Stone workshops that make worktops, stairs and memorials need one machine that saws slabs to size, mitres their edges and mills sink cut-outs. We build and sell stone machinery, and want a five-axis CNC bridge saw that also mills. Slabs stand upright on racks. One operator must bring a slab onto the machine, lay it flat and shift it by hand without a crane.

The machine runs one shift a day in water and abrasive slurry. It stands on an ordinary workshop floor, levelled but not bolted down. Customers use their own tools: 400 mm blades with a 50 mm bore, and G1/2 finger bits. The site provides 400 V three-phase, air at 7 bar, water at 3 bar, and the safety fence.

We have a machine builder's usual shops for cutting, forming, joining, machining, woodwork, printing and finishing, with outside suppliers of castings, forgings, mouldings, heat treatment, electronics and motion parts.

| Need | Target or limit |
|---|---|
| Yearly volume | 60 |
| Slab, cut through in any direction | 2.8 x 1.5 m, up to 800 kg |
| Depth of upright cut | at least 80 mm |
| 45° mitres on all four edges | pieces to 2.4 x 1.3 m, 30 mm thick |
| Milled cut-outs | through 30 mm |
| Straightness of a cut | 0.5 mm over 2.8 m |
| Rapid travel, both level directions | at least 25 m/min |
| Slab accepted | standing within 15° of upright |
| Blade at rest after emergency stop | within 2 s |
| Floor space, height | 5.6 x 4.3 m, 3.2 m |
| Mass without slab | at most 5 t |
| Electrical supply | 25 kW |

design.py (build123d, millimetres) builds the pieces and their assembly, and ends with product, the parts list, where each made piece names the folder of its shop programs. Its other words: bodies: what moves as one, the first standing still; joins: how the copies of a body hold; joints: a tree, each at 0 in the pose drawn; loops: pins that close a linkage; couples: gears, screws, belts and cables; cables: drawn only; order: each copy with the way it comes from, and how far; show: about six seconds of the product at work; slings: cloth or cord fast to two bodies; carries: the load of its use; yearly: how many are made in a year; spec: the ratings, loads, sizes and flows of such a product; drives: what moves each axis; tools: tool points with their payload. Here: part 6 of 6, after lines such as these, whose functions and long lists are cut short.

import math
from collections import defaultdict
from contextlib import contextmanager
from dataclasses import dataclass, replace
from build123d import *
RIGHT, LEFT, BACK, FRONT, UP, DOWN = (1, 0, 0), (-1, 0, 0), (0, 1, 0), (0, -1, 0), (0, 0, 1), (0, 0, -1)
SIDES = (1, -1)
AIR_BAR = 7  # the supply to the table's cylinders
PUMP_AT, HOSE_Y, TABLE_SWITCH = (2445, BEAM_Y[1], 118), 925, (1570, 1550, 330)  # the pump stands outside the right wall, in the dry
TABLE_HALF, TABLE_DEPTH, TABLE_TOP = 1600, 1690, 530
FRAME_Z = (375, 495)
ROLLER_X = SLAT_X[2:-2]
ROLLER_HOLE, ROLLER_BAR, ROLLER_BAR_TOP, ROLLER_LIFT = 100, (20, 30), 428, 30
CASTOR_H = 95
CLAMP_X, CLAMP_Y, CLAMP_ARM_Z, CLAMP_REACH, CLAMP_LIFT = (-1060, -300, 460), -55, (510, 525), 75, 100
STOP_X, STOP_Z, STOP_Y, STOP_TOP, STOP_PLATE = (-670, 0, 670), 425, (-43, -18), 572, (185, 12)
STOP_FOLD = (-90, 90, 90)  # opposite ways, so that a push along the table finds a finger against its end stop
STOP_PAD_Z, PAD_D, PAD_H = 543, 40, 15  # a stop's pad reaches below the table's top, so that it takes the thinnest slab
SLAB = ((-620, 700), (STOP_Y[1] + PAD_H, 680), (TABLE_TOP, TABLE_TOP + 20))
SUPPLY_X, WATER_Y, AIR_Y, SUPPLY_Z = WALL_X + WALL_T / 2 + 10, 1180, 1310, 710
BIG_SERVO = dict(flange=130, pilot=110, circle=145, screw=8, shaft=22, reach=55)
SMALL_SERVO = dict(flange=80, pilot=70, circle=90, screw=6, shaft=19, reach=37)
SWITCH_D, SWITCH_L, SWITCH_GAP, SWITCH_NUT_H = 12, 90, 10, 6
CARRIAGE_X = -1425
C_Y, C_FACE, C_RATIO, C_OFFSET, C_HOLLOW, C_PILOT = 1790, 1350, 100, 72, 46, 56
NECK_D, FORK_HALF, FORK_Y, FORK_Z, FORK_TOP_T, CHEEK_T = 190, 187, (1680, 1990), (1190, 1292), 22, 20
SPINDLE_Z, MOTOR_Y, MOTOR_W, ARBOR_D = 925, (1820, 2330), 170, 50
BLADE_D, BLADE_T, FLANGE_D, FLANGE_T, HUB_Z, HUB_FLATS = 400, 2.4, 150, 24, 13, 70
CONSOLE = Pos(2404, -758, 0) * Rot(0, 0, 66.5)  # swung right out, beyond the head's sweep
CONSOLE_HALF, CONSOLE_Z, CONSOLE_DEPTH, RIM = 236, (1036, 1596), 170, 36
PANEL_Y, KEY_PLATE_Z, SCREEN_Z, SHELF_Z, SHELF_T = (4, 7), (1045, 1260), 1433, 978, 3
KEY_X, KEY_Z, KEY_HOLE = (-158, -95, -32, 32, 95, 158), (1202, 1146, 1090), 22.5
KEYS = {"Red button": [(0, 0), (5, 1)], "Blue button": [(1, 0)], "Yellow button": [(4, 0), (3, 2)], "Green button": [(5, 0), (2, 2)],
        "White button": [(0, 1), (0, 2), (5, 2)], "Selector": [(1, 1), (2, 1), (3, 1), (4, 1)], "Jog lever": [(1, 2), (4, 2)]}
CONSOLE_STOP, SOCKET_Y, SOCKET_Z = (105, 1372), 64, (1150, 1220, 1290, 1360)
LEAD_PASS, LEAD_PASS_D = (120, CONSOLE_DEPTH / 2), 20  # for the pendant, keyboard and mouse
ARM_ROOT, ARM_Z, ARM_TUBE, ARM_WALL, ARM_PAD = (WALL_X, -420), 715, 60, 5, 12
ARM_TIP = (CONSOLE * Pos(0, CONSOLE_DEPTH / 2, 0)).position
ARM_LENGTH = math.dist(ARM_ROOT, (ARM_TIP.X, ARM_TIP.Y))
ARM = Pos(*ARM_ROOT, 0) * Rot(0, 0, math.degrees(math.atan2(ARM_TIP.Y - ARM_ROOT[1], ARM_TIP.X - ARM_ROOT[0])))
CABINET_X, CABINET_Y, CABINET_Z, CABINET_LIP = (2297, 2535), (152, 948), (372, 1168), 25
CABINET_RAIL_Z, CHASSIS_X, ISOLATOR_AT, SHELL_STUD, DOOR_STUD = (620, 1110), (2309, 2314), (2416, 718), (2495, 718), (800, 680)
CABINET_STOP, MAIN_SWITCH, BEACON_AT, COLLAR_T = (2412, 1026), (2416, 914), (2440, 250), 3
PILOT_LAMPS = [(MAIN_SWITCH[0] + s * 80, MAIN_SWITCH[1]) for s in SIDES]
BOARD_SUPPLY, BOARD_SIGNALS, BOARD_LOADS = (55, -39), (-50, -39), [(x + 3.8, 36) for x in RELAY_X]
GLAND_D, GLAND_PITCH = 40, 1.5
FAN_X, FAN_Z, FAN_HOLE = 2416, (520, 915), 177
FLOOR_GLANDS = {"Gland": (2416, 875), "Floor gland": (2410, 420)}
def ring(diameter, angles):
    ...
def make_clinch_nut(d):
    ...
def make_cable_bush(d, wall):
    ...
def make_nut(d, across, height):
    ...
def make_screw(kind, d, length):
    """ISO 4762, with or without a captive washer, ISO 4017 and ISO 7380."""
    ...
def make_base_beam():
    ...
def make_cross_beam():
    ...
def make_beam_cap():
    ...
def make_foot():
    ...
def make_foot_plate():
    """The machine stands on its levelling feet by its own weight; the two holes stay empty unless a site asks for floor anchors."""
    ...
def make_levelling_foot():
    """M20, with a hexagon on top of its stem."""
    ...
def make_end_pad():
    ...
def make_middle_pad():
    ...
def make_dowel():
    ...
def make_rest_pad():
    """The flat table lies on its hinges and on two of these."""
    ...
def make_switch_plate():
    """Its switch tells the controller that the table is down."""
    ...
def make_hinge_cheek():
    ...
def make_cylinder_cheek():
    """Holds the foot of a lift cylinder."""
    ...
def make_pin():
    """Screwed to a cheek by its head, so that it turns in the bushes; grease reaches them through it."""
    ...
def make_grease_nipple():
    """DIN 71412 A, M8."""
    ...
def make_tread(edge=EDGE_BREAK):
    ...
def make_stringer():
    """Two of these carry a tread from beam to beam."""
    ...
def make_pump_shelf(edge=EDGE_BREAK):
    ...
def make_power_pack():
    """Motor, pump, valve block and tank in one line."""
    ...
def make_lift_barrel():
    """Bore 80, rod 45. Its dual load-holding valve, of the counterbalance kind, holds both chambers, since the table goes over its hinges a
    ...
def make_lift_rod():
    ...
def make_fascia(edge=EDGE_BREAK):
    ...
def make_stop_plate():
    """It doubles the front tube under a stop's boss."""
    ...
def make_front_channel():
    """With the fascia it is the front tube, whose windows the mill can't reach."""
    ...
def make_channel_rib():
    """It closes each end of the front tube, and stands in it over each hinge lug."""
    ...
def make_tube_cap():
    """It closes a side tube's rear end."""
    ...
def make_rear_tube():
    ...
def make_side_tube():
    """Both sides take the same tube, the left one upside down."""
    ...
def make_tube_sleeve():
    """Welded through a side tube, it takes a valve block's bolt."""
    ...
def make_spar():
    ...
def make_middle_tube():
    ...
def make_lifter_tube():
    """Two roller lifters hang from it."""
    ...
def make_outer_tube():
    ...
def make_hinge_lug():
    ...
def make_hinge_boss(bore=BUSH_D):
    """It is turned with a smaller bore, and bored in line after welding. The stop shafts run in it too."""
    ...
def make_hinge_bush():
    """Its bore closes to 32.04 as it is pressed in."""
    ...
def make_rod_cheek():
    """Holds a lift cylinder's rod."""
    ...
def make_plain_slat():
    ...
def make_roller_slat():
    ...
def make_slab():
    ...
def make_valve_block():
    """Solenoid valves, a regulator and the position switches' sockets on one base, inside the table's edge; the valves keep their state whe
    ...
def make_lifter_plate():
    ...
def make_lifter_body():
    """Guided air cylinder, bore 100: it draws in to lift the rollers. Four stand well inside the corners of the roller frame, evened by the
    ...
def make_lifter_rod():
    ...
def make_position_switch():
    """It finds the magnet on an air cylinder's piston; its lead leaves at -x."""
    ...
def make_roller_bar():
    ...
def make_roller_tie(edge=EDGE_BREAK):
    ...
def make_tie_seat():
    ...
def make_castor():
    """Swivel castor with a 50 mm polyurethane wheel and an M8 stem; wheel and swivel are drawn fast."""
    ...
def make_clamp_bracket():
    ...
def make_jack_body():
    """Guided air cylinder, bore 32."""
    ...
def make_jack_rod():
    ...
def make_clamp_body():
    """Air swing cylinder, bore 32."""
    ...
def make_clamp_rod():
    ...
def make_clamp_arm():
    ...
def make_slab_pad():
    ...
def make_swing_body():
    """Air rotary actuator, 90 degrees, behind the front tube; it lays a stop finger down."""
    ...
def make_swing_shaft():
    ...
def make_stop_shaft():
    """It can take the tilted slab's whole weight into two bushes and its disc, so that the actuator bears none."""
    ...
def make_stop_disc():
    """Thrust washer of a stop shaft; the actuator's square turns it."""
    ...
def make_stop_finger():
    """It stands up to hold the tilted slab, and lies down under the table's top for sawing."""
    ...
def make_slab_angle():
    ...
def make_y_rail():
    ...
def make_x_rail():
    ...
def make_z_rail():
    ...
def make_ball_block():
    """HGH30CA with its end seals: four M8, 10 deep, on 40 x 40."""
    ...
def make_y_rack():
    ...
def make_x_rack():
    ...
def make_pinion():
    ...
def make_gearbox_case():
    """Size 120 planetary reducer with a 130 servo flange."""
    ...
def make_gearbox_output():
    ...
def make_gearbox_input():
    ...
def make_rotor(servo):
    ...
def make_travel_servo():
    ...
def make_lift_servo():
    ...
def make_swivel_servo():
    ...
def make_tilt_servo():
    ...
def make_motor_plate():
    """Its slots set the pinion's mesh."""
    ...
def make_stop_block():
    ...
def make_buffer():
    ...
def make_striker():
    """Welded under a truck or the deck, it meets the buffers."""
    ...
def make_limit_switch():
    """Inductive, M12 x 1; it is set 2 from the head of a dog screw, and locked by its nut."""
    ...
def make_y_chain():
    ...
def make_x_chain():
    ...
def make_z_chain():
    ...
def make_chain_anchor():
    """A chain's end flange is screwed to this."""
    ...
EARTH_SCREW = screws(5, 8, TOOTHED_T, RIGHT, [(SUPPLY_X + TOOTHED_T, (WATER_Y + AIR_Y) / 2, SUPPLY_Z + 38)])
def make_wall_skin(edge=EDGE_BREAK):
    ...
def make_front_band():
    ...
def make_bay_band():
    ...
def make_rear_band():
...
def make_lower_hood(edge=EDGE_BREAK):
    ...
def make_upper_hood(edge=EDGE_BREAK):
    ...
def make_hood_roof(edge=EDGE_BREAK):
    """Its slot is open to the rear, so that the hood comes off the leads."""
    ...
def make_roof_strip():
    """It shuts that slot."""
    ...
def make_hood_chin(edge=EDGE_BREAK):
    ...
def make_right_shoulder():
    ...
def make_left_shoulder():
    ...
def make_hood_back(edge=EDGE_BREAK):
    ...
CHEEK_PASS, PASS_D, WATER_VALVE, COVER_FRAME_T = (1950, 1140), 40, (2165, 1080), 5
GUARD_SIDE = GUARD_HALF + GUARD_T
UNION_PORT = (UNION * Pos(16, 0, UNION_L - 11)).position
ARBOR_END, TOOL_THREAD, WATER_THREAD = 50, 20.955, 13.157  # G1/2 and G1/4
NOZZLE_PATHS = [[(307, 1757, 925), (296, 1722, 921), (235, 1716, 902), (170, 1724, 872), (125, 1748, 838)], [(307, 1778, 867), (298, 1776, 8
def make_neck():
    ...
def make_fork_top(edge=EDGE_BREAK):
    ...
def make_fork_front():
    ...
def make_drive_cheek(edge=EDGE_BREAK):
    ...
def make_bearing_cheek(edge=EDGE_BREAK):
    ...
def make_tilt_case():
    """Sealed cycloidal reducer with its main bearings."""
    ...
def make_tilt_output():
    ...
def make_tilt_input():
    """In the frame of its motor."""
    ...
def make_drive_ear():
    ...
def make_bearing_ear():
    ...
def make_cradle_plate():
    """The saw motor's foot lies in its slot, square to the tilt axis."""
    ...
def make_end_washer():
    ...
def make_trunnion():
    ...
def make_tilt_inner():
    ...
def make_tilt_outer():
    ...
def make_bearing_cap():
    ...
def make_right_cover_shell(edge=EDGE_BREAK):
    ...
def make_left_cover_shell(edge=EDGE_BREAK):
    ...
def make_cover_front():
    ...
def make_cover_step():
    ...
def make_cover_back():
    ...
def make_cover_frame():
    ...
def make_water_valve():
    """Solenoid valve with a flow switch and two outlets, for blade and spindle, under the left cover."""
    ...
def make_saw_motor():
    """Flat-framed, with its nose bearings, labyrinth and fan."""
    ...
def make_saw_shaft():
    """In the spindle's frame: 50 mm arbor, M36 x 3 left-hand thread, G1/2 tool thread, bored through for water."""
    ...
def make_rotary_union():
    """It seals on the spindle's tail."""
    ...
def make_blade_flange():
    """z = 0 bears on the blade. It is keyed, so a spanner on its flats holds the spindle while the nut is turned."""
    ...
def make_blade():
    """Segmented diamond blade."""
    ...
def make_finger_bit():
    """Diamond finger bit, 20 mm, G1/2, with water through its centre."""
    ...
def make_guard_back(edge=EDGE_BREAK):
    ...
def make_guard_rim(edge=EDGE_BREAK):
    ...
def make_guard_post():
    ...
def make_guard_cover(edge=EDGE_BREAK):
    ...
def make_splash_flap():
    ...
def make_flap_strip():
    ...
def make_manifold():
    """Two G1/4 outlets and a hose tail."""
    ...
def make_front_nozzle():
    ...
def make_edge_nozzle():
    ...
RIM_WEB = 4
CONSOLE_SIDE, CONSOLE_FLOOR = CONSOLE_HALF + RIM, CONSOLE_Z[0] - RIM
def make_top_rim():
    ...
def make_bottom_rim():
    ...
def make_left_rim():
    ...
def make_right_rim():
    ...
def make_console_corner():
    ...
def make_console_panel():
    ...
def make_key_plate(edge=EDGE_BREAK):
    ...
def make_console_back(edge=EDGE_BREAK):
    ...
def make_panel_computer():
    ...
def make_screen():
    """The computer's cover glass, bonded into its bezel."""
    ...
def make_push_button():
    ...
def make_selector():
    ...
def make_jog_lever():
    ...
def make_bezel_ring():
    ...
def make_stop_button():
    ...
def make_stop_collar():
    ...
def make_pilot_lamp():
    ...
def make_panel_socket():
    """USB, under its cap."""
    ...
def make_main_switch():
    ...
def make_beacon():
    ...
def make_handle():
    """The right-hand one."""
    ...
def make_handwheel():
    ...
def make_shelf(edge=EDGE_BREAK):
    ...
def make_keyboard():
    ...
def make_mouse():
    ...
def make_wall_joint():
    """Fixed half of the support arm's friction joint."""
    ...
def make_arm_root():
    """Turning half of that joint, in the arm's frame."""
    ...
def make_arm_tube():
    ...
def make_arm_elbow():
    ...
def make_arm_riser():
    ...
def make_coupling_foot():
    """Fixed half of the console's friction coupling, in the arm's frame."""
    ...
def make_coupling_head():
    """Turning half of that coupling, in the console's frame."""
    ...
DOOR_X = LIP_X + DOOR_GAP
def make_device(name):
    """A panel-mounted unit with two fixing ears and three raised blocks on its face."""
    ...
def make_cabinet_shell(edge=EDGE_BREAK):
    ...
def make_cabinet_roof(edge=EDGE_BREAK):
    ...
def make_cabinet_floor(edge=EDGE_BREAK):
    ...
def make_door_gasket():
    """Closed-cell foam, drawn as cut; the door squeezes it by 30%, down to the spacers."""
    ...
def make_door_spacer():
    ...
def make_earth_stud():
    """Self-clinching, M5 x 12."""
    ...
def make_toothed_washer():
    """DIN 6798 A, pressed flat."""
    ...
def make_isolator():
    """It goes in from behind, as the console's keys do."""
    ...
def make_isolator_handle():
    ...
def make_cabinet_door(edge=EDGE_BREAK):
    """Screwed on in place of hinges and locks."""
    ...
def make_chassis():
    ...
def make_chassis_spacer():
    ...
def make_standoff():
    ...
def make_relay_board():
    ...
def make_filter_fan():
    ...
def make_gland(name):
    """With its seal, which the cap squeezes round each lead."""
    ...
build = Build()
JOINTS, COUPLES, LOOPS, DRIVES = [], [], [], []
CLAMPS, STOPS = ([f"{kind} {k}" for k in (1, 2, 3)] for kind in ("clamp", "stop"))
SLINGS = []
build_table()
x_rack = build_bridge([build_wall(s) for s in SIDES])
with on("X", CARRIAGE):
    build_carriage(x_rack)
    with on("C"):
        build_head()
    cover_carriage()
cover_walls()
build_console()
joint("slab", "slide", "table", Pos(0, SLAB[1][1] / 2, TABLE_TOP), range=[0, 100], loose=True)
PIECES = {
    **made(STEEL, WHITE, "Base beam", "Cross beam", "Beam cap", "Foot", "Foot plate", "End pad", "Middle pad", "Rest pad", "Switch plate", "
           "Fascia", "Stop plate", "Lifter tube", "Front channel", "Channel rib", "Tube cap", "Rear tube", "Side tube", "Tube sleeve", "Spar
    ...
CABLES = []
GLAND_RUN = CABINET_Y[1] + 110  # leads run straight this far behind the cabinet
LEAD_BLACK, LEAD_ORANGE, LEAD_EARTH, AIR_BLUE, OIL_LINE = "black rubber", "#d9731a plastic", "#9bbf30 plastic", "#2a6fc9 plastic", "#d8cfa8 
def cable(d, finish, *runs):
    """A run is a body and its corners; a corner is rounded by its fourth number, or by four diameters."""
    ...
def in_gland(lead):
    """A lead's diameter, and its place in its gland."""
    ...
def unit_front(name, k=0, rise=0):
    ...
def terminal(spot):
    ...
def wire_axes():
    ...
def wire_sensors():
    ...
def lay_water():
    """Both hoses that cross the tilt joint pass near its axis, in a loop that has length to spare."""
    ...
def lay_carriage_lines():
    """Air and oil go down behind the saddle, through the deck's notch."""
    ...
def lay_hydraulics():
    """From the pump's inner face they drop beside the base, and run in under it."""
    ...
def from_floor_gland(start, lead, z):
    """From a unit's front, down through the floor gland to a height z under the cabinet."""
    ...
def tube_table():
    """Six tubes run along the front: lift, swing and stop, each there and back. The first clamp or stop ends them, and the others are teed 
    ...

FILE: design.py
def wire_cabinet():
    def link(d, a, b, finish=LEAD_BLACK):
        x = DOOR_X - 14
        cable(d, finish, ("frame", a, (x, *a[1:]), (x, *b[1:]), b))
    (x, y), (px, py, pz) = FLOOR_GLANDS["Gland"], PUMP_AT
    cable(26, LEAD_BLACK, ("frame", (2700, y, 13), (x, y, 13), (x, y, ISOLATOR_AT[1] - 38)))
    isolator, bar = (ISOLATOR_AT[0] + 30, y, ISOLATOR_AT[1]), unit_front("Earth bar")
    link(12, isolator, unit_front("Breaker", 0, 28))
    link(12, unit_front("Breaker", 0, -28), unit_front("Line filter", 0, -56))
    link(12, unit_front("Line filter", 0, 56), unit_front("Contactor", 0, -36))
    link(6, unit_front("Line filter"), unit_front("Fuse holder", 2, -28))
    link(6, unit_front("Fuse holder", 2, 28), unit_front("Power supply", 0, -40))
    for end in (unit_front("Fuse holder", 0, -28), unit_front("Fuse holder", 1, -28), unit_front("Fuse holder", 3, -28)):
        link(8, unit_front("Contactor", 0, 36), end)
    link(8, unit_front("Fuse holder", 1, 28), unit_front("Inverter", 0, -83))
    link(8, unit_front("Fuse holder", 3, 28), unit_front("Pump starter", 0, 41))
    link(8, unit_front("Inverter", 0, -83), unit_front("Brake resistor", 0, 63))
    link(5, unit_front("Motion controller", 0, 40), unit_front("Inverter", 0, 83))
    link(7, (isolator[0], y + 16, ISOLATOR_AT[1] + 20), bar, LEAD_EARTH)
    (sx, sz), (_, gx, gz), screw = SHELL_STUD, in_gland("earth"), EARTH_SCREW.seats[0].position
    cable(5, LEAD_EARTH, ("frame", bar, (2508, *bar[1:]), (2508, 900, sz + 50), (sx, 910, sz), (sx, CABINET_Y[1] - 10, sz)))
    cable(5, LEAD_EARTH, ("frame", bar, (2512, *bar[1:]), (2512, 520, 590), (2505, *DOOR_STUD), (DOOR_X - 10, *DOOR_STUD)))
    cable(7, LEAD_EARTH, ("frame", bar, (2510, *bar[1:]), (2510, 905, 800), (2510, 905, gz), (gx, 895, gz), (gx, GLAND_RUN, gz), (screw.X + 40, screw.Y - 30, screw.Z + 40), (screw.X + 5, screw.Y, screw.Z)))
    instant, delayed = unit_front("Safety relay", 0, 33), unit_front("Safety relay", 0, -33)
    for end in (terminal(BOARD_SUPPLY), unit_front("Motion controller", 0, -40)):
        link(5, instant, end)
    for end in (unit_front("Contactor"), unit_front("Inverter"), *[unit_front("Servo drive", k) for k in range(6)]):
        link(4, delayed, end)
    for k in range(6):
        link(7, unit_front("Fuse holder", 0, 28), unit_front("Servo drive", k, -56))
        link(5, unit_front("Motion controller", 0, 40), unit_front("Servo drive", k))
    link(8, unit_front("Power supply", 0, 40), unit_front("Fuse terminals", 0, -16))
    fused = unit_front("Fuse terminals", 0, 16)
    for end in (unit_front("Motion controller"), unit_front("Safety relay")):
        link(5, fused, end)
    link(6, terminal(BOARD_SIGNALS), unit_front("Motion controller"))
    for relay, end in ((0, unit_front("Servo drive", 3, 56)), (1, unit_front("Servo drive", 5, 56)), (3, unit_front("Pump starter"))):
        link(5, terminal(BOARD_LOADS[relay]), end)
    for z in FAN_Z:
        cable(4, LEAD_BLACK, ("frame", fused, (2515, *fused[1:]), (2515, 896, z + 79), (FAN_X, 896, z + 79), (FAN_X, CABINET_Y[1] - 34, z + 79)))
    for (x, z), end in ((CABINET_STOP, unit_front("Safety relay")), *[(spot, unit_front("Motion controller")) for spot in (MAIN_SWITCH, *PILOT_LAMPS)]):
        cable(4, LEAD_BLACK, ("frame", (x, CABINET_Y[0] + 43 - COLLAR_T * ((x, z) == CABINET_STOP), z), (x, 235, z), (2522, 235, z), (2522, *end[1:]), end))
    cable(4, LEAD_BLACK, ("frame", (*BEACON_AT, CABINET_Z[1] - 43), (*BEACON_AT, 790), (BEACON_AT[0], 300, 790), (unit_front("Motion controller")[0], 300, 790)))
    cable(10, LEAD_BLACK, ("frame", *from_floor_gland(unit_front("Pump starter", 0, -41), "pump", pz + 115), (px + 30, 600, pz + 115), (px + 30, py - 340, pz + 115)))
    cable(4, LEAD_BLACK, ("frame", *from_floor_gland(terminal(BOARD_LOADS[4]), "lowering", pz + 160), (px + 120, 600, pz + 160), (px + 120, py, pz + 160), (px + 75, py, pz + 160)))
    for lead, ends in (("table switch", [(2340, 1350, 120), (TABLE_SWITCH[0], 1350, 120), (*TABLE_SWITCH[:2], 200), (*TABLE_SWITCH[:2], FRAME_Z[0] - 2 - SWITCH_L)]),
                       ("air switch", [(2345, AIR_Y, 120), (2345, AIR_Y, 480), (SUPPLY_X + 18, AIR_Y, 520), (SUPPLY_X + 18, AIR_Y, SUPPLY_Z - 25)])):
        cable(4, LEAD_BLACK, ("frame", *from_floor_gland(unit_front("Motion controller"), lead, 110), *ends))


def wire_console():
    def inside(*corners):
        return ("console", *[tuple((CONSOLE * Pos(c)).position) for c in corners])
    tip, mid, back = (ARM_TIP.X, ARM_TIP.Y), CONSOLE_DEPTH / 2, PANEL_Y[0] + 58
    cable(12, "#77797c plastic", ("frame", *from_floor_gland(unit_front("Motion controller", 0, -40), "console", 200), (2400, -100, 250), (*ARM_ROOT, 420)),
          ("console arm", (*ARM_ROOT, ARM_Z + 6, 30), (*tip, ARM_Z + 6, 40)), inside((0, mid, 1080), (0, 130, 1200), (0, 130, 1350), (0, back, 1350)))
    root, elbow = (tuple((ARM * Pos(x, 10, 0)).position)[:2] for x in (0, ARM_LENGTH))
    riser, (y, z) = tuple((CONSOLE.inverse() * Pos(*elbow, 1080)).position), CONSOLE_STOP
    cable(5, LEAD_BLACK, ("frame", *from_floor_gland(unit_front("Safety relay"), "stop", 188), (2440, -100, 268), (*root, 440)),
          ("console arm", (*root, ARM_Z + 6, 30), (*elbow, ARM_Z + 6, 40)), inside(riser, (60, 140, 1200), (150, y, z), (CONSOLE_SIDE - 45, y, z)))
    for i, j in (spot for spots in KEYS.values() for spot in spots):
        x, z = KEY_X[i], KEY_Z[j]
        cable(3, LEAD_BLACK, inside((x, 47, z), (x, 90 + 6 * j, z), (0.8 * x, 90 + 6 * j, 1330), (0.8 * x, back, 1330)))
    for k, z in enumerate(SOCKET_Z):
        x = 148 - 5 * k
        cable(4, LEAD_BLACK, inside((CONSOLE_SIDE - 45, SOCKET_Y, z), (195, SOCKET_Y, z), (x, 125, z), (x, 125, 1420), (x, back, 1420)))

    def through_bush(u, v):
        """Up through the bottom rim to the computer."""
        x, y = LEAD_PASS[0] + u, LEAD_PASS[1] + v
        return (x, y, CONSOLE_FLOOR - 45), (x, y, 1050), (x - 10, 145, 1130), (x - 10, 145, 1370), (x - 10, back, 1370)
    x, turns = CONSOLE_SIDE + 19, 26
    coil = [(x + u, 113 + v, 860 - 14 * (k + n / 4)) for k in range(turns) for n, (u, v) in enumerate(ring(30, range(0, 360, 90)))]
    cable(5, "#55524c plastic", inside((x, 113, 1032), (x, 113, 880), *coil, (x, 113, 470), (x - 120, 130, 430), (LEAD_PASS[0], LEAD_PASS[1] + 3, 600), *through_bush(0, 3)))
    for s, start in zip(SIDES, ((-35, -35), (158, -48))):
        cable(3, LEAD_BLACK, inside((*start, SHELF_Z + 5), (start[0], -15, SHELF_Z + 5), (215, -15, SHELF_Z + 5), (215, 60, SHELF_Z - 20), *through_bush(3 * s, -3)))


wire_axes()
wire_sensors()
lay_water()
lay_carriage_lines()
lay_hydraulics()
tube_table()
wire_cabinet()
wire_console()


def copies(piece, solid):
    return [place * solid for place in build.places[piece]]


if __name__ == "__main__":
    assembly = Compound(children=[
        *copies("Base beam", make_base_beam()),  # Base beam
        *copies("Cross beam", make_cross_beam()),  # Cross beam
        *copies("Beam cap", make_beam_cap()),  # Beam cap
        *copies("Foot", make_foot()),  # Foot
        *copies("Foot plate", make_foot_plate()),  # Foot plate
        *copies("Hinge cheek", make_hinge_cheek()),  # Hinge cheek
        *copies("Cylinder cheek", make_cylinder_cheek()),  # Cylinder cheek
        *copies("Rest pad", make_rest_pad()),  # Rest pad
        *copies("Switch plate", make_switch_plate()),  # Switch plate
        *copies("Pump shelf", make_pump_shelf()),  # Pump shelf
        *copies("End pad", make_end_pad()),  # End pad
        *copies("Middle pad", make_middle_pad()),  # Middle pad
        *copies("Levelling foot", make_levelling_foot()),  # Levelling foot
        *copies("Lock nut", make_nut(20, 30, 18)),  # Lock nut
        *copies("Limit switch", make_limit_switch()),  # Limit switch
        *copies("Switch nut", make_nut(SWITCH_D, 18, SWITCH_NUT_H)),  # Switch nut
        *copies("Power pack", make_power_pack()),  # Power pack
        *copies("Tread", make_tread()),  # Tread
        *copies("Stringer", make_stringer()),  # Stringer
        *copies("Lift barrel", make_lift_barrel()),  # Lift barrel
        *copies("Lift rod", make_lift_rod()),  # Lift rod
        *copies("Pin", make_pin()),  # Pin
        *copies("Grease nipple", make_grease_nipple()),  # Grease nipple
        *copies("Front channel", make_front_channel()),  # Front channel
        *copies("Channel rib", make_channel_rib()),  # Channel rib
        *copies("Hinge boss", make_hinge_boss()),  # Hinge boss
        *copies("Fascia", make_fascia()),  # Fascia
        *copies("Stop plate", make_stop_plate()),  # Stop plate
        *copies("Middle tube", make_middle_tube()),  # Middle tube
        *copies("Lifter tube", make_lifter_tube()),  # Lifter tube
        *copies("Spar", make_spar()),  # Spar
        *copies("Outer tube", make_outer_tube()),  # Outer tube
        *copies("Side tube", make_side_tube()),  # Side tube
        *copies("Tube sleeve", make_tube_sleeve()),  # Tube sleeve
        *copies("Lifter plate", make_lifter_plate()),  # Lifter plate
        *copies("Rod cheek", make_rod_cheek()),  # Rod cheek
        *copies("Tube cap", make_tube_cap()),  # Tube cap
        *copies("Hinge lug", make_hinge_lug()),  # Hinge lug
        *copies("Rear tube", make_rear_tube()),  # Rear tube
        *copies("Hinge bush", make_hinge_bush()),  # Hinge bush
        *copies("Valve block", make_valve_block()),  # Valve block
        *copies("Stop shaft", make_stop_shaft()),  # Stop shaft
        *copies("Stop disc", make_stop_disc()),  # Stop disc
        *copies("Swing body", make_swing_body()),  # Swing body
        *copies("Swing shaft", make_swing_shaft()),  # Swing shaft
        *copies("Position switch", make_position_switch()),  # Position switch
        *copies("Stop finger", make_stop_finger()),  # Stop finger
        *copies("Slab pad", make_slab_pad()),  # Slab pad
        *copies("Lifter body", make_lifter_body()),  # Lifter body
        *copies("Lifter rod", make_lifter_rod()),  # Lifter rod
        *copies("Roller tie", make_roller_tie()),  # Roller tie
        *copies("Roller bar", make_roller_bar()),  # Roller bar
        *copies("Tie seat", make_tie_seat()),  # Tie seat
        *copies("Castor", make_castor()),  # Castor
        *copies("Clamp bracket", make_clamp_bracket()),  # Clamp bracket
        *copies("Jack body", make_jack_body()),  # Jack body
        *copies("Jack rod", make_jack_rod()),  # Jack rod
        *copies("Clamp body", make_clamp_body()),  # Clamp body
        *copies("Clamp rod", make_clamp_rod()),  # Clamp rod
        *copies("Clamp arm", make_clamp_arm()),  # Clamp arm
        *copies("Slab angle", make_slab_angle()),  # Slab angle
        *copies("Roller slat", make_roller_slat()),  # Roller slat
        *copies("Plain slat", make_plain_slat()),  # Plain slat
        *copies("End shim", make_end_shim()),  # End shim
        *copies("Middle shim", make_middle_shim()),  # Middle shim
        *copies("Wall skin", make_wall_skin()),  # Wall skin
        *copies("Wall rib", make_wall_rib()),  # Wall rib
        *copies("Front band", make_front_band()),  # Front band
        *copies("Bay band", make_bay_band()),  # Bay band
        *copies("Rear band", make_rear_band()),  # Rear band
        *copies("Corner liner", make_corner_liner()),  # Corner liner
        *copies("Slope liner", make_slope_liner()),  # Slope liner
        *copies("Window liner", make_window_liner()),  # Window liner
        *copies("Top bar", make_top_bar()),  # Top bar
        *copies("End sole", make_end_sole()),  # End sole
        *copies("Outer gusset", make_outer_gusset()),  # Outer gusset
        *copies("Curved gusset", make_curved_gusset()),  # Curved gusset
        *copies("Middle sole", make_middle_sole()),  # Middle sole
        *copies("Cabinet rail", make_cabinet_rail()),  # Cabinet rail
        *copies("Y tray", make_y_tray()),  # Y tray
        *copies("Chain anchor", make_chain_anchor()),  # Chain anchor
        *copies("Supply pad", make_supply_pad()),  # Supply pad
        *copies("Arm pad", make_arm_pad()),  # Arm pad
        *copies("Dowel", make_dowel()),  # Dowel
        *copies("Y rail", make_y_rail()),  # Y rail
        *copies("Y rack", make_y_rack()),  # Y rack
        *copies("Stop block", make_stop_block()),  # Stop block
        *copies("Buffer", make_buffer()),  # Buffer
        *copies("Ball block", make_ball_block()),  # Ball block
        *copies("Water inlet", make_water_inlet()),  # Water inlet
        *copies("Air unit", make_air_unit()),  # Air unit
        *copies("Toothed washer", make_toothed_washer()),  # Toothed washer
        *copies("Y chain", make_y_chain()),  # Y chain
        *copies("Truck plate", make_truck_plate()),  # Truck plate
        *copies("Striker", make_striker()),  # Striker
        *copies("Pinion guard", make_pinion_guard()),  # Pinion guard
        *copies("Girder", make_girder()),  # Girder
        *copies("Girder rib", make_girder_rib()),  # Girder rib
        *copies("Girder seat", make_girder_seat()),  # Girder seat
        *copies("Rail strip", make_rail_strip()),  # Rail strip
        *copies("Rack strip", make_rack_strip()),  # Rack strip
        *copies("Tray arm", make_tray_arm()),  # Tray arm
        *copies("X tray", make_x_tray()),  # X tray
        *copies("Cable tray", make_cable_tray()),  # Cable tray
        *copies("X rail", make_x_rail()),  # X rail
        *copies("X rack", make_x_rack()),  # X rack
        *copies("Gearbox case", make_gearbox_case()),  # Gearbox case
        *copies("Gearbox output", make_gearbox_output()),  # Gearbox output
        *copies("Gearbox input", make_gearbox_input()),  # Gearbox input
        *copies("Motor plate", make_motor_plate()),  # Motor plate
        *copies("Pinion", make_pinion()),  # Pinion
        *copies("Travel servo", make_travel_servo()),  # Travel servo
        *copies("Travel rotor", make_rotor(BIG_SERVO)),  # Travel rotor
        *copies("Truck wrap", make_truck_wrap()),  # Truck wrap
        *copies("Clinch nut M5", make_clinch_nut(5)),  # Clinch nut M5
        *copies("Truck inner side", make_truck_inner_side()),  # Truck inner side
        *copies("Truck outer side", make_truck_outer_side()),  # Truck outer side
        *copies("Truck nose", make_truck_nose()),  # Truck nose
        *copies("X chain", make_x_chain()),  # X chain
        *copies("Spine", make_spine()),  # Spine
        *copies("Column floor", make_column_floor()),  # Column floor
        *copies("Column", make_column()),  # Column
        *copies("Yoke", make_yoke()),  # Yoke
        *copies("Hood boss", make_hood_boss()),  # Hood boss
        *copies("Z rail", make_z_rail()),  # Z rail
        *copies("Thrust housing", make_thrust_housing()),  # Thrust housing
        *copies("Thrust outer", make_thrust_outer()),  # Thrust outer
        *copies("Thrust inner", make_thrust_inner()),  # Thrust inner
        *copies("Thrust cap", make_thrust_cap()),  # Thrust cap
        *copies("Ball screw", make_ball_screw()),  # Ball screw
        *copies("Ball nut", make_ball_nut()),  # Ball nut
        *copies("Nut housing", make_nut_housing()),  # Nut housing
        *copies("Shaft nut", make_shaft_nut()),  # Shaft nut
        *copies("Coupling", make_coupling()),  # Coupling
        *copies("Lift servo", make_lift_servo()),  # Lift servo
        *copies("Lift rotor", make_rotor(BIG_SERVO)),  # Lift rotor
        *copies("Coupling guard", make_coupling_guard()),  # Coupling guard
        *copies("Swivel case", make_swivel_case()),  # Swivel case
        *copies("Swivel output", make_swivel_output()),  # Swivel output
        *copies("Swivel input", make_swivel_input()),  # Swivel input
        *copies("Swivel servo", make_swivel_servo()),  # Swivel servo
        *copies("Swivel rotor", make_rotor(SMALL_SERVO)),  # Swivel rotor
        *copies("Status lamp", make_status_lamp()),  # Status lamp
        *copies("Riser", make_riser()),  # Riser
        *copies("Saddle", make_saddle()),  # Saddle
        *copies("Deck", make_deck()),  # Deck
        *copies("Rear box side", make_rear_box_side()),  # Rear box side
        *copies("Chain cheek", make_chain_cheek()),  # Chain cheek
        *copies("Balance foot", make_balance_foot()),  # Balance foot
        *copies("Z bellows", make_z_bellows()),  # Z bellows
        *copies("Ram floor", make_ram_floor()),  # Ram floor
        *copies("Oiler", make_oiler()),  # Oiler
        *copies("Balance regulator", make_balance_regulator()),  # Balance regulator
        *copies("Right bellows", make_right_bellows()),  # Right bellows
        *copies("Left bellows", make_left_bellows()),  # Left bellows
        *copies("Balance barrel", make_balance_barrel()),  # Balance barrel
        *copies("Balance rod", make_balance_rod()),  # Balance rod
        *copies("Fork top", make_fork_top()),  # Fork top
        *copies("Drive cheek", make_drive_cheek()),  # Drive cheek
        *copies("Bearing cheek", make_bearing_cheek()),  # Bearing cheek
        *copies("Fork front", make_fork_front()),  # Fork front
        *copies("Cheek bush", make_cable_bush(PASS_D, CHEEK_T)),  # Cheek bush
        *copies("Neck", make_neck()),  # Neck
        *copies("Diamond pin", make_diamond_pin()),  # Diamond pin
        *copies("Head dowel", make_head_dowel()),  # Head dowel
        *copies("Tilt case", make_tilt_case()),  # Tilt case
        *copies("Tilt output", make_tilt_output()),  # Tilt output
        *copies("Tilt input", make_tilt_input()),  # Tilt input
        *copies("Tilt servo", make_tilt_servo()),  # Tilt servo
        *copies("Tilt rotor", make_rotor(SMALL_SERVO)),  # Tilt rotor
        *copies("Cradle plate", make_cradle_plate()),  # Cradle plate
        *copies("Drive ear", make_drive_ear()),  # Drive ear
        *copies("Bearing ear", make_bearing_ear()),  # Bearing ear
        *copies("Trunnion", make_trunnion()),  # Trunnion
        *copies("Tilt outer", make_tilt_outer()),  # Tilt outer
        *copies("Tilt inner", make_tilt_inner()),  # Tilt inner
        *copies("End washer", make_end_washer()),  # End washer
        *copies("Bearing cap", make_bearing_cap()),  # Bearing cap
        *copies("Water valve", make_water_valve()),  # Water valve
        *copies("Right cover shell", make_right_cover_shell()),  # Right cover shell
        *copies("Cover front", make_cover_front()),  # Cover front
        *copies("Cover step", make_cover_step()),  # Cover step
        *copies("Cover back", make_cover_back()),  # Cover back
        *copies("Cover frame", make_cover_frame()),  # Cover frame
        *copies("Left cover shell", make_left_cover_shell()),  # Left cover shell
        *copies("Saw motor", make_saw_motor()),  # Saw motor
        *copies("Saw shaft", make_saw_shaft()),  # Saw shaft
        *copies("Rotary union", make_rotary_union()),  # Rotary union
        *copies("Guard back", make_guard_back()),  # Guard back
        *copies("Guard rim", make_guard_rim()),  # Guard rim
        *copies("Guard post", make_guard_post()),  # Guard post
        *copies("Blade flange", make_blade_flange()),  # Blade flange
        *copies("Blade", make_blade()),  # Blade
        *copies("Blade nut", make_nut(36, 55, 22)),  # Blade nut
        *copies("Finger bit", make_finger_bit()),  # Finger bit
        *copies("Guard cover", make_guard_cover()),  # Guard cover
        *copies("Splash flap", make_splash_flap()),  # Splash flap
        *copies("Flap strip", make_flap_strip()),  # Flap strip
        *copies("Manifold", make_manifold()),  # Manifold
        *copies("Front nozzle", make_front_nozzle()),  # Front nozzle
        *copies("Edge nozzle", make_edge_nozzle()),  # Edge nozzle
        *copies("Lower hood", make_lower_hood()),  # Lower hood
        *copies("Hood chin", make_hood_chin()),  # Hood chin
        *copies("Upper hood", make_upper_hood()),  # Upper hood
        *copies("Right shoulder", make_right_shoulder()),  # Right shoulder
        *copies("Left shoulder", make_left_shoulder()),  # Left shoulder
        *copies("Hood roof", make_hood_roof()),  # Hood roof
        *copies("Hood back", make_hood_back()),  # Hood back
        *copies("Roof strip", make_roof_strip()),  # Roof strip
        *copies("Right side box", make_right_side_box()),  # Right side box
        *copies("Side box top", make_side_box_top()),  # Side box top
        *copies("Left side box", make_left_side_box()),  # Left side box
        *copies("Rear box lid", make_rear_box_lid()),  # Rear box lid
        *copies("Rear box hatch", make_rear_box_hatch()),  # Rear box hatch
        *copies("Z chain", make_z_chain()),  # Z chain
        *copies("Front bellows", make_front_bellows()),  # Front bellows
        *copies("Front cap", make_front_cap()),  # Front cap
        *copies("Rear bellows", make_rear_bellows()),  # Rear bellows
        *copies("Rear cap", make_rear_cap()),  # Rear cap
        *copies("Cabinet shell", make_cabinet_shell()),  # Cabinet shell
        *copies("Clinch nut M4", make_clinch_nut(4)),  # Clinch nut M4
        *copies("Cabinet roof", make_cabinet_roof()),  # Cabinet roof
        *copies("Cabinet floor", make_cabinet_floor()),  # Cabinet floor
        *copies("Earth stud", make_earth_stud()),  # Earth stud
        *copies("Earth nut", make_nut(5, 8, 4.7)),  # Earth nut
        *copies("Gland", make_gland("Gland")),  # Gland
        *copies("Floor gland", make_gland("Floor gland")),  # Floor gland
        *copies("Servo gland", make_gland("Servo gland")),  # Servo gland
        *copies("Signal gland", make_gland("Signal gland")),  # Signal gland
        *copies("Saw gland", make_gland("Saw gland")),  # Saw gland
        *copies("Gland nut", make_nut(GLAND_D, 50, 7)),  # Gland nut
        *copies("Chassis spacer", make_chassis_spacer()),  # Chassis spacer
        *copies("Chassis", make_chassis()),  # Chassis
        *copies("Standoff", make_standoff()),  # Standoff
        *copies("Relay board", make_relay_board()),  # Relay board
        *copies("Servo drive", make_device("Servo drive")),  # Servo drive
        *copies("Inverter", make_device("Inverter")),  # Inverter
        *copies("Motion controller", make_device("Motion controller")),  # Motion controller
        *copies("Power supply", make_device("Power supply")),  # Power supply
        *copies("Line filter", make_device("Line filter")),  # Line filter
        *copies("Contactor", make_device("Contactor")),  # Contactor
        *copies("Safety relay", make_device("Safety relay")),  # Safety relay
        *copies("Breaker", make_device("Breaker")),  # Breaker
        *copies("Fuse holder", make_device("Fuse holder")),  # Fuse holder
        *copies("Fuse terminals", make_device("Fuse terminals")),  # Fuse terminals
        *copies("Brake resistor", make_device("Brake resistor")),  # Brake resistor
        *copies("Pump starter", make_device("Pump starter")),  # Pump starter
        *copies("Earth bar", make_device("Earth bar")),  # Earth bar
        *copies("Filter fan", make_filter_fan()),  # Filter fan
        *copies("Stop button", make_stop_button()),  # Stop button
        *copies("Stop collar", make_stop_collar()),  # Stop collar
        *copies("Bezel ring", make_bezel_ring()),  # Bezel ring
        *copies("Main switch", make_main_switch()),  # Main switch
        *copies("Pilot lamp", make_pilot_lamp()),  # Pilot lamp
        *copies("Beacon", make_beacon()),  # Beacon

        *copies("Isolator", make_isolator()),  # Isolator
        *copies("Isolator handle", make_isolator_handle()),  # Isolator handle
        *copies("Door gasket", make_door_gasket()),  # Door gasket
        *copies("Door spacer", make_door_spacer()),  # Door spacer
        *copies("Cabinet door", make_cabinet_door()),  # Cabinet door
        *copies("Wall joint", make_wall_joint()),  # Wall joint
        *copies("Arm root", make_arm_root()),  # Arm root
        *copies("Arm tube", make_arm_tube()),  # Arm tube
        *copies("Arm elbow", make_arm_elbow()),  # Arm elbow
        *copies("Arm riser", make_arm_riser()),  # Arm riser
        *copies("Coupling foot", make_coupling_foot()),  # Coupling foot
        *copies("Coupling head", make_coupling_head()),  # Coupling head
        *copies("Bottom rim", make_bottom_rim()),  # Bottom rim
        *copies("Console bush", make_cable_bush(36, RIM_WEB)),  # Console bush
        *copies("Lead bush", make_cable_bush(LEAD_PASS_D, RIM_WEB)),  # Lead bush
        *copies("Console corner", make_console_corner()),  # Console corner
        *copies("Right rim", make_right_rim()),  # Right rim
        *copies("Left rim", make_left_rim()),  # Left rim
        *copies("Console panel", make_console_panel()),  # Console panel
        *copies("Top rim", make_top_rim()),  # Top rim
        *copies("Handle", make_handle()),  # Handle
        *copies("Handwheel", make_handwheel()),  # Handwheel
        *copies("Panel socket", make_panel_socket()),  # Panel socket
        *copies("Panel computer", make_panel_computer()),  # Panel computer
        *copies("Screen", make_screen()),  # Screen
        *copies("Key plate", make_key_plate()),  # Key plate
        *copies("Red button", make_push_button()),  # Red button
        *copies("Blue button", make_push_button()),  # Blue button
        *copies("Yellow button", make_push_button()),  # Yellow button
        *copies("Green button", make_push_button()),  # Green button
        *copies("White button", make_push_button()),  # White button
        *copies("Selector", make_selector()),  # Selector
        *copies("Jog lever", make_jog_lever()),  # Jog lever
        *copies("Shelf", make_shelf()),  # Shelf
        *copies("Console back", make_console_back()),  # Console back
        *copies("Keyboard", make_keyboard()),  # Keyboard
        *copies("Mouse", make_mouse()),  # Mouse
        *copies("Slab", make_slab()),  # Slab
        *copies("Bolt M10x80", make_screw("Bolt", 10, 80)),  # Bolt M10x80
        *copies("Bolt M20x35", make_screw("Bolt", 20, 35)),  # Bolt M20x35
        *copies("Button screw M4x8", make_screw("Button screw", 4, 8)),  # Button screw M4x8
        *copies("Button screw M5x8", make_screw("Button screw", 5, 8)),  # Button screw M5x8
        *copies("Button screw M5x10", make_screw("Button screw", 5, 10)),  # Button screw M5x10
        *copies("Button screw M5x12", make_screw("Button screw", 5, 12)),  # Button screw M5x12
        *copies("Button screw M5x25", make_screw("Button screw", 5, 25)),  # Button screw M5x25
        *copies("Button screw M6x12", make_screw("Button screw", 6, 12)),  # Button screw M6x12
        *copies("Button screw M8x16", make_screw("Button screw", 8, 16)),  # Button screw M8x16
        *copies("Button screw M10x25", make_screw("Button screw", 10, 25)),  # Button screw M10x25
        *copies("Screw M3x6", make_screw("Screw", 3, 6)),  # Screw M3x6
        *copies("Screw M3x12", make_screw("Screw", 3, 12)),  # Screw M3x12
        *copies("Screw M4x10", make_screw("Screw", 4, 10)),  # Screw M4x10
        *copies("Screw M4x12", make_screw("Screw", 4, 12)),  # Screw M4x12
        *copies("Screw M5x8", make_screw("Screw", 5, 8)),  # Screw M5x8
        *copies("Screw M5x10", make_screw("Screw", 5, 10)),  # Screw M5x10
        *copies("Screw M5x12", make_screw("Screw", 5, 12)),  # Screw M5x12
        *copies("Screw M5x16", make_screw("Screw", 5, 16)),  # Screw M5x16
        *copies("Screw M5x30", make_screw("Screw", 5, 30)),  # Screw M5x30
        *copies("Screw M5x35", make_screw("Screw", 5, 35)),  # Screw M5x35
        *copies("Screw M5x75", make_screw("Screw", 5, 75)),  # Screw M5x75
        *copies("Screw M6x10", make_screw("Screw", 6, 10)),  # Screw M6x10
        *copies("Screw M6x12", make_screw("Screw", 6, 12)),  # Screw M6x12
        *copies("Screw M6x16", make_screw("Screw", 6, 16)),  # Screw M6x16
        *copies("Screw M6x20", make_screw("Screw", 6, 20)),  # Screw M6x20
        *copies("Screw M6x25", make_screw("Screw", 6, 25)),  # Screw M6x25
        *copies("Screw M6x40", make_screw("Screw", 6, 40)),  # Screw M6x40
        *copies("Screw M8x10", make_screw("Screw", 8, 10)),  # Screw M8x10
        *copies("Screw M8x16", make_screw("Screw", 8, 16)),  # Screw M8x16
        *copies("Screw M8x25", make_screw("Screw", 8, 25)),  # Screw M8x25
        *copies("Screw M8x30", make_screw("Screw", 8, 30)),  # Screw M8x30
        *copies("Screw M8x35", make_screw("Screw", 8, 35)),  # Screw M8x35
        *copies("Screw M8x55", make_screw("Screw", 8, 55)),  # Screw M8x55
        *copies("Screw M8x70", make_screw("Screw", 8, 70)),  # Screw M8x70
        *copies("Screw M10x25", make_screw("Screw", 10, 25)),  # Screw M10x25
        *copies("Screw M10x30", make_screw("Screw", 10, 30)),  # Screw M10x30
        *copies("Screw M10x35", make_screw("Screw", 10, 35)),  # Screw M10x35
        *copies("Screw M10x40", make_screw("Screw", 10, 40)),  # Screw M10x40
        *copies("Screw M10x50", make_screw("Screw", 10, 50)),  # Screw M10x50
        *copies("Screw M10x100", make_screw("Screw", 10, 100)),  # Screw M10x100
        *copies("Screw M12x40", make_screw("Screw", 12, 40)),  # Screw M12x40
        *copies("Screw M16x35", make_screw("Screw", 16, 35)),  # Screw M16x35
        *copies("Washer screw M6x25", make_screw("Washer screw", 6, 25)),  # Washer screw M6x25
        *copies("Washer screw M8x30", make_screw("Washer screw", 8, 30)),  # Washer screw M8x30
        *copies("Washer screw M8x35", make_screw("Washer screw", 8, 35)),  # Washer screw M8x35
        *copies("Washer screw M8x65", make_screw("Washer screw", 8, 65)),  # Washer screw M8x65
    ])

CUT_DEPTH, KERF = TABLE_TOP + 1 - (SPINDLE_Z - BLADE_D / 2), 2
CLAMPED, FLOATED = SLAB[2][1] + PAD_H - CLAMP_ARM_Z[0], ROLLER_BAR_TOP + CASTOR_H + ROLLER_LIFT - TABLE_TOP

# The light barrier and fence round the machine belong to the site; they plug into the safety relay
product = {
    "name": "Five-axis bridge saw for stone slabs",
    "yearly": 60,
    "pieces": PIECES,
    "bodies": dict(build.bodies),
    "joins": build.joins,
    "joints": JOINTS,
    "loops": LOOPS,
    "couples": COUPLES,
    "drives": DRIVES,
    "slings": SLINGS,
    "cables": CABLES,
    "tools": [{"on": "Blade-1", "at": [CARRIAGE_X, C_Y, SPINDLE_Z - BLADE_D / 2], "payload_kg": 10}],
    "order": build.steps,
    "show": [
        {"move": {"Y": SLAB[1][1] + KERF - C_Y, "X": SLAB[0][0] - 150 - CARRIAGE_X, "rollers": ROLLER_LIFT, "slab": FLOATED, **{f"{c} lift": CLAMP_LIFT for c in CLAMPS}}, "seconds": 0.8},
        {"move": {**{c: -90 for c in CLAMPS}, **dict(zip(STOPS, STOP_FOLD))}, "seconds": 0.3},
        {"move": {"rollers": 0, "slab": 0, "spindle": -360}, "seconds": 0.3},
        {"move": {"Z": CUT_DEPTH, "spindle": -1080, **{f"{c} lift": CLAMPED for c in CLAMPS}}, "seconds": 0.4},
        {"move": {"X": SLAB[0][1] + 150 - CARRIAGE_X, "spindle": -2880}, "seconds": 1.2, "steady": True},
        {"move": {"Z": 0}, "seconds": 0.3},
        {"move": {"C": -90, "X": SLAB[0][1] + KERF - CARRIAGE_X}, "seconds": 0.5},
        {"move": {"Z": CUT_DEPTH, "spindle": -3600}, "seconds": 0.3},
        {"move": {"Y": -C_Y, "spindle": -5040}, "seconds": 0.8, "steady": True},
        {"move": {"Z": 0}, "seconds": 0.3},
        {"move": {"A": 90, "C": 0, "X": -CARRIAGE_X, "Y": -1600}, "seconds": 0.7},
        {"move": {"A": 0, "X": 0, "Y": 0, **{s: 0 for s in STOPS}}, "seconds": 0.8},
        {"move": {"table": 70}, "seconds": 1}],
    "carries": [{"on": [f"Roller slat-{k + 1}" for k in range(len(ROLLER_X))], "newtons": 8000},
                {"on": [f"Slab pad-{k + 1}" for k in range(len(STOP_X))], "newtons": 7800, "way": list(FRONT)}],  # the same slab, tilted onto the stops
    "spec": {"grams": 4200000,
             "volts": 400, "watts": 25000,
             "loads": [{"in": f"{piece}-{k + 1}", "bar": AIR_BAR} for piece in ("Lifter body", "Jack body") for k in range(len(build.places[piece]))],
             "flows": [{"of": "water", "bar": 3, "in": [CARRIAGE_X + GUARD_SIDE + 15, 1782, 964], "out": [CARRIAGE_X + x, y, z], "bore": 4} for *_, (x, y, z) in NOZZLE_PATHS]
             + [{"of": "water", "bar": 3, "in": list(UNION_PORT + Vector(CARRIAGE_X + 3, 0, 0)), "out": [CARRIAGE_X, C_Y - ARBOR_END - 66, SPINDLE_Z], "bore": 4}]}}
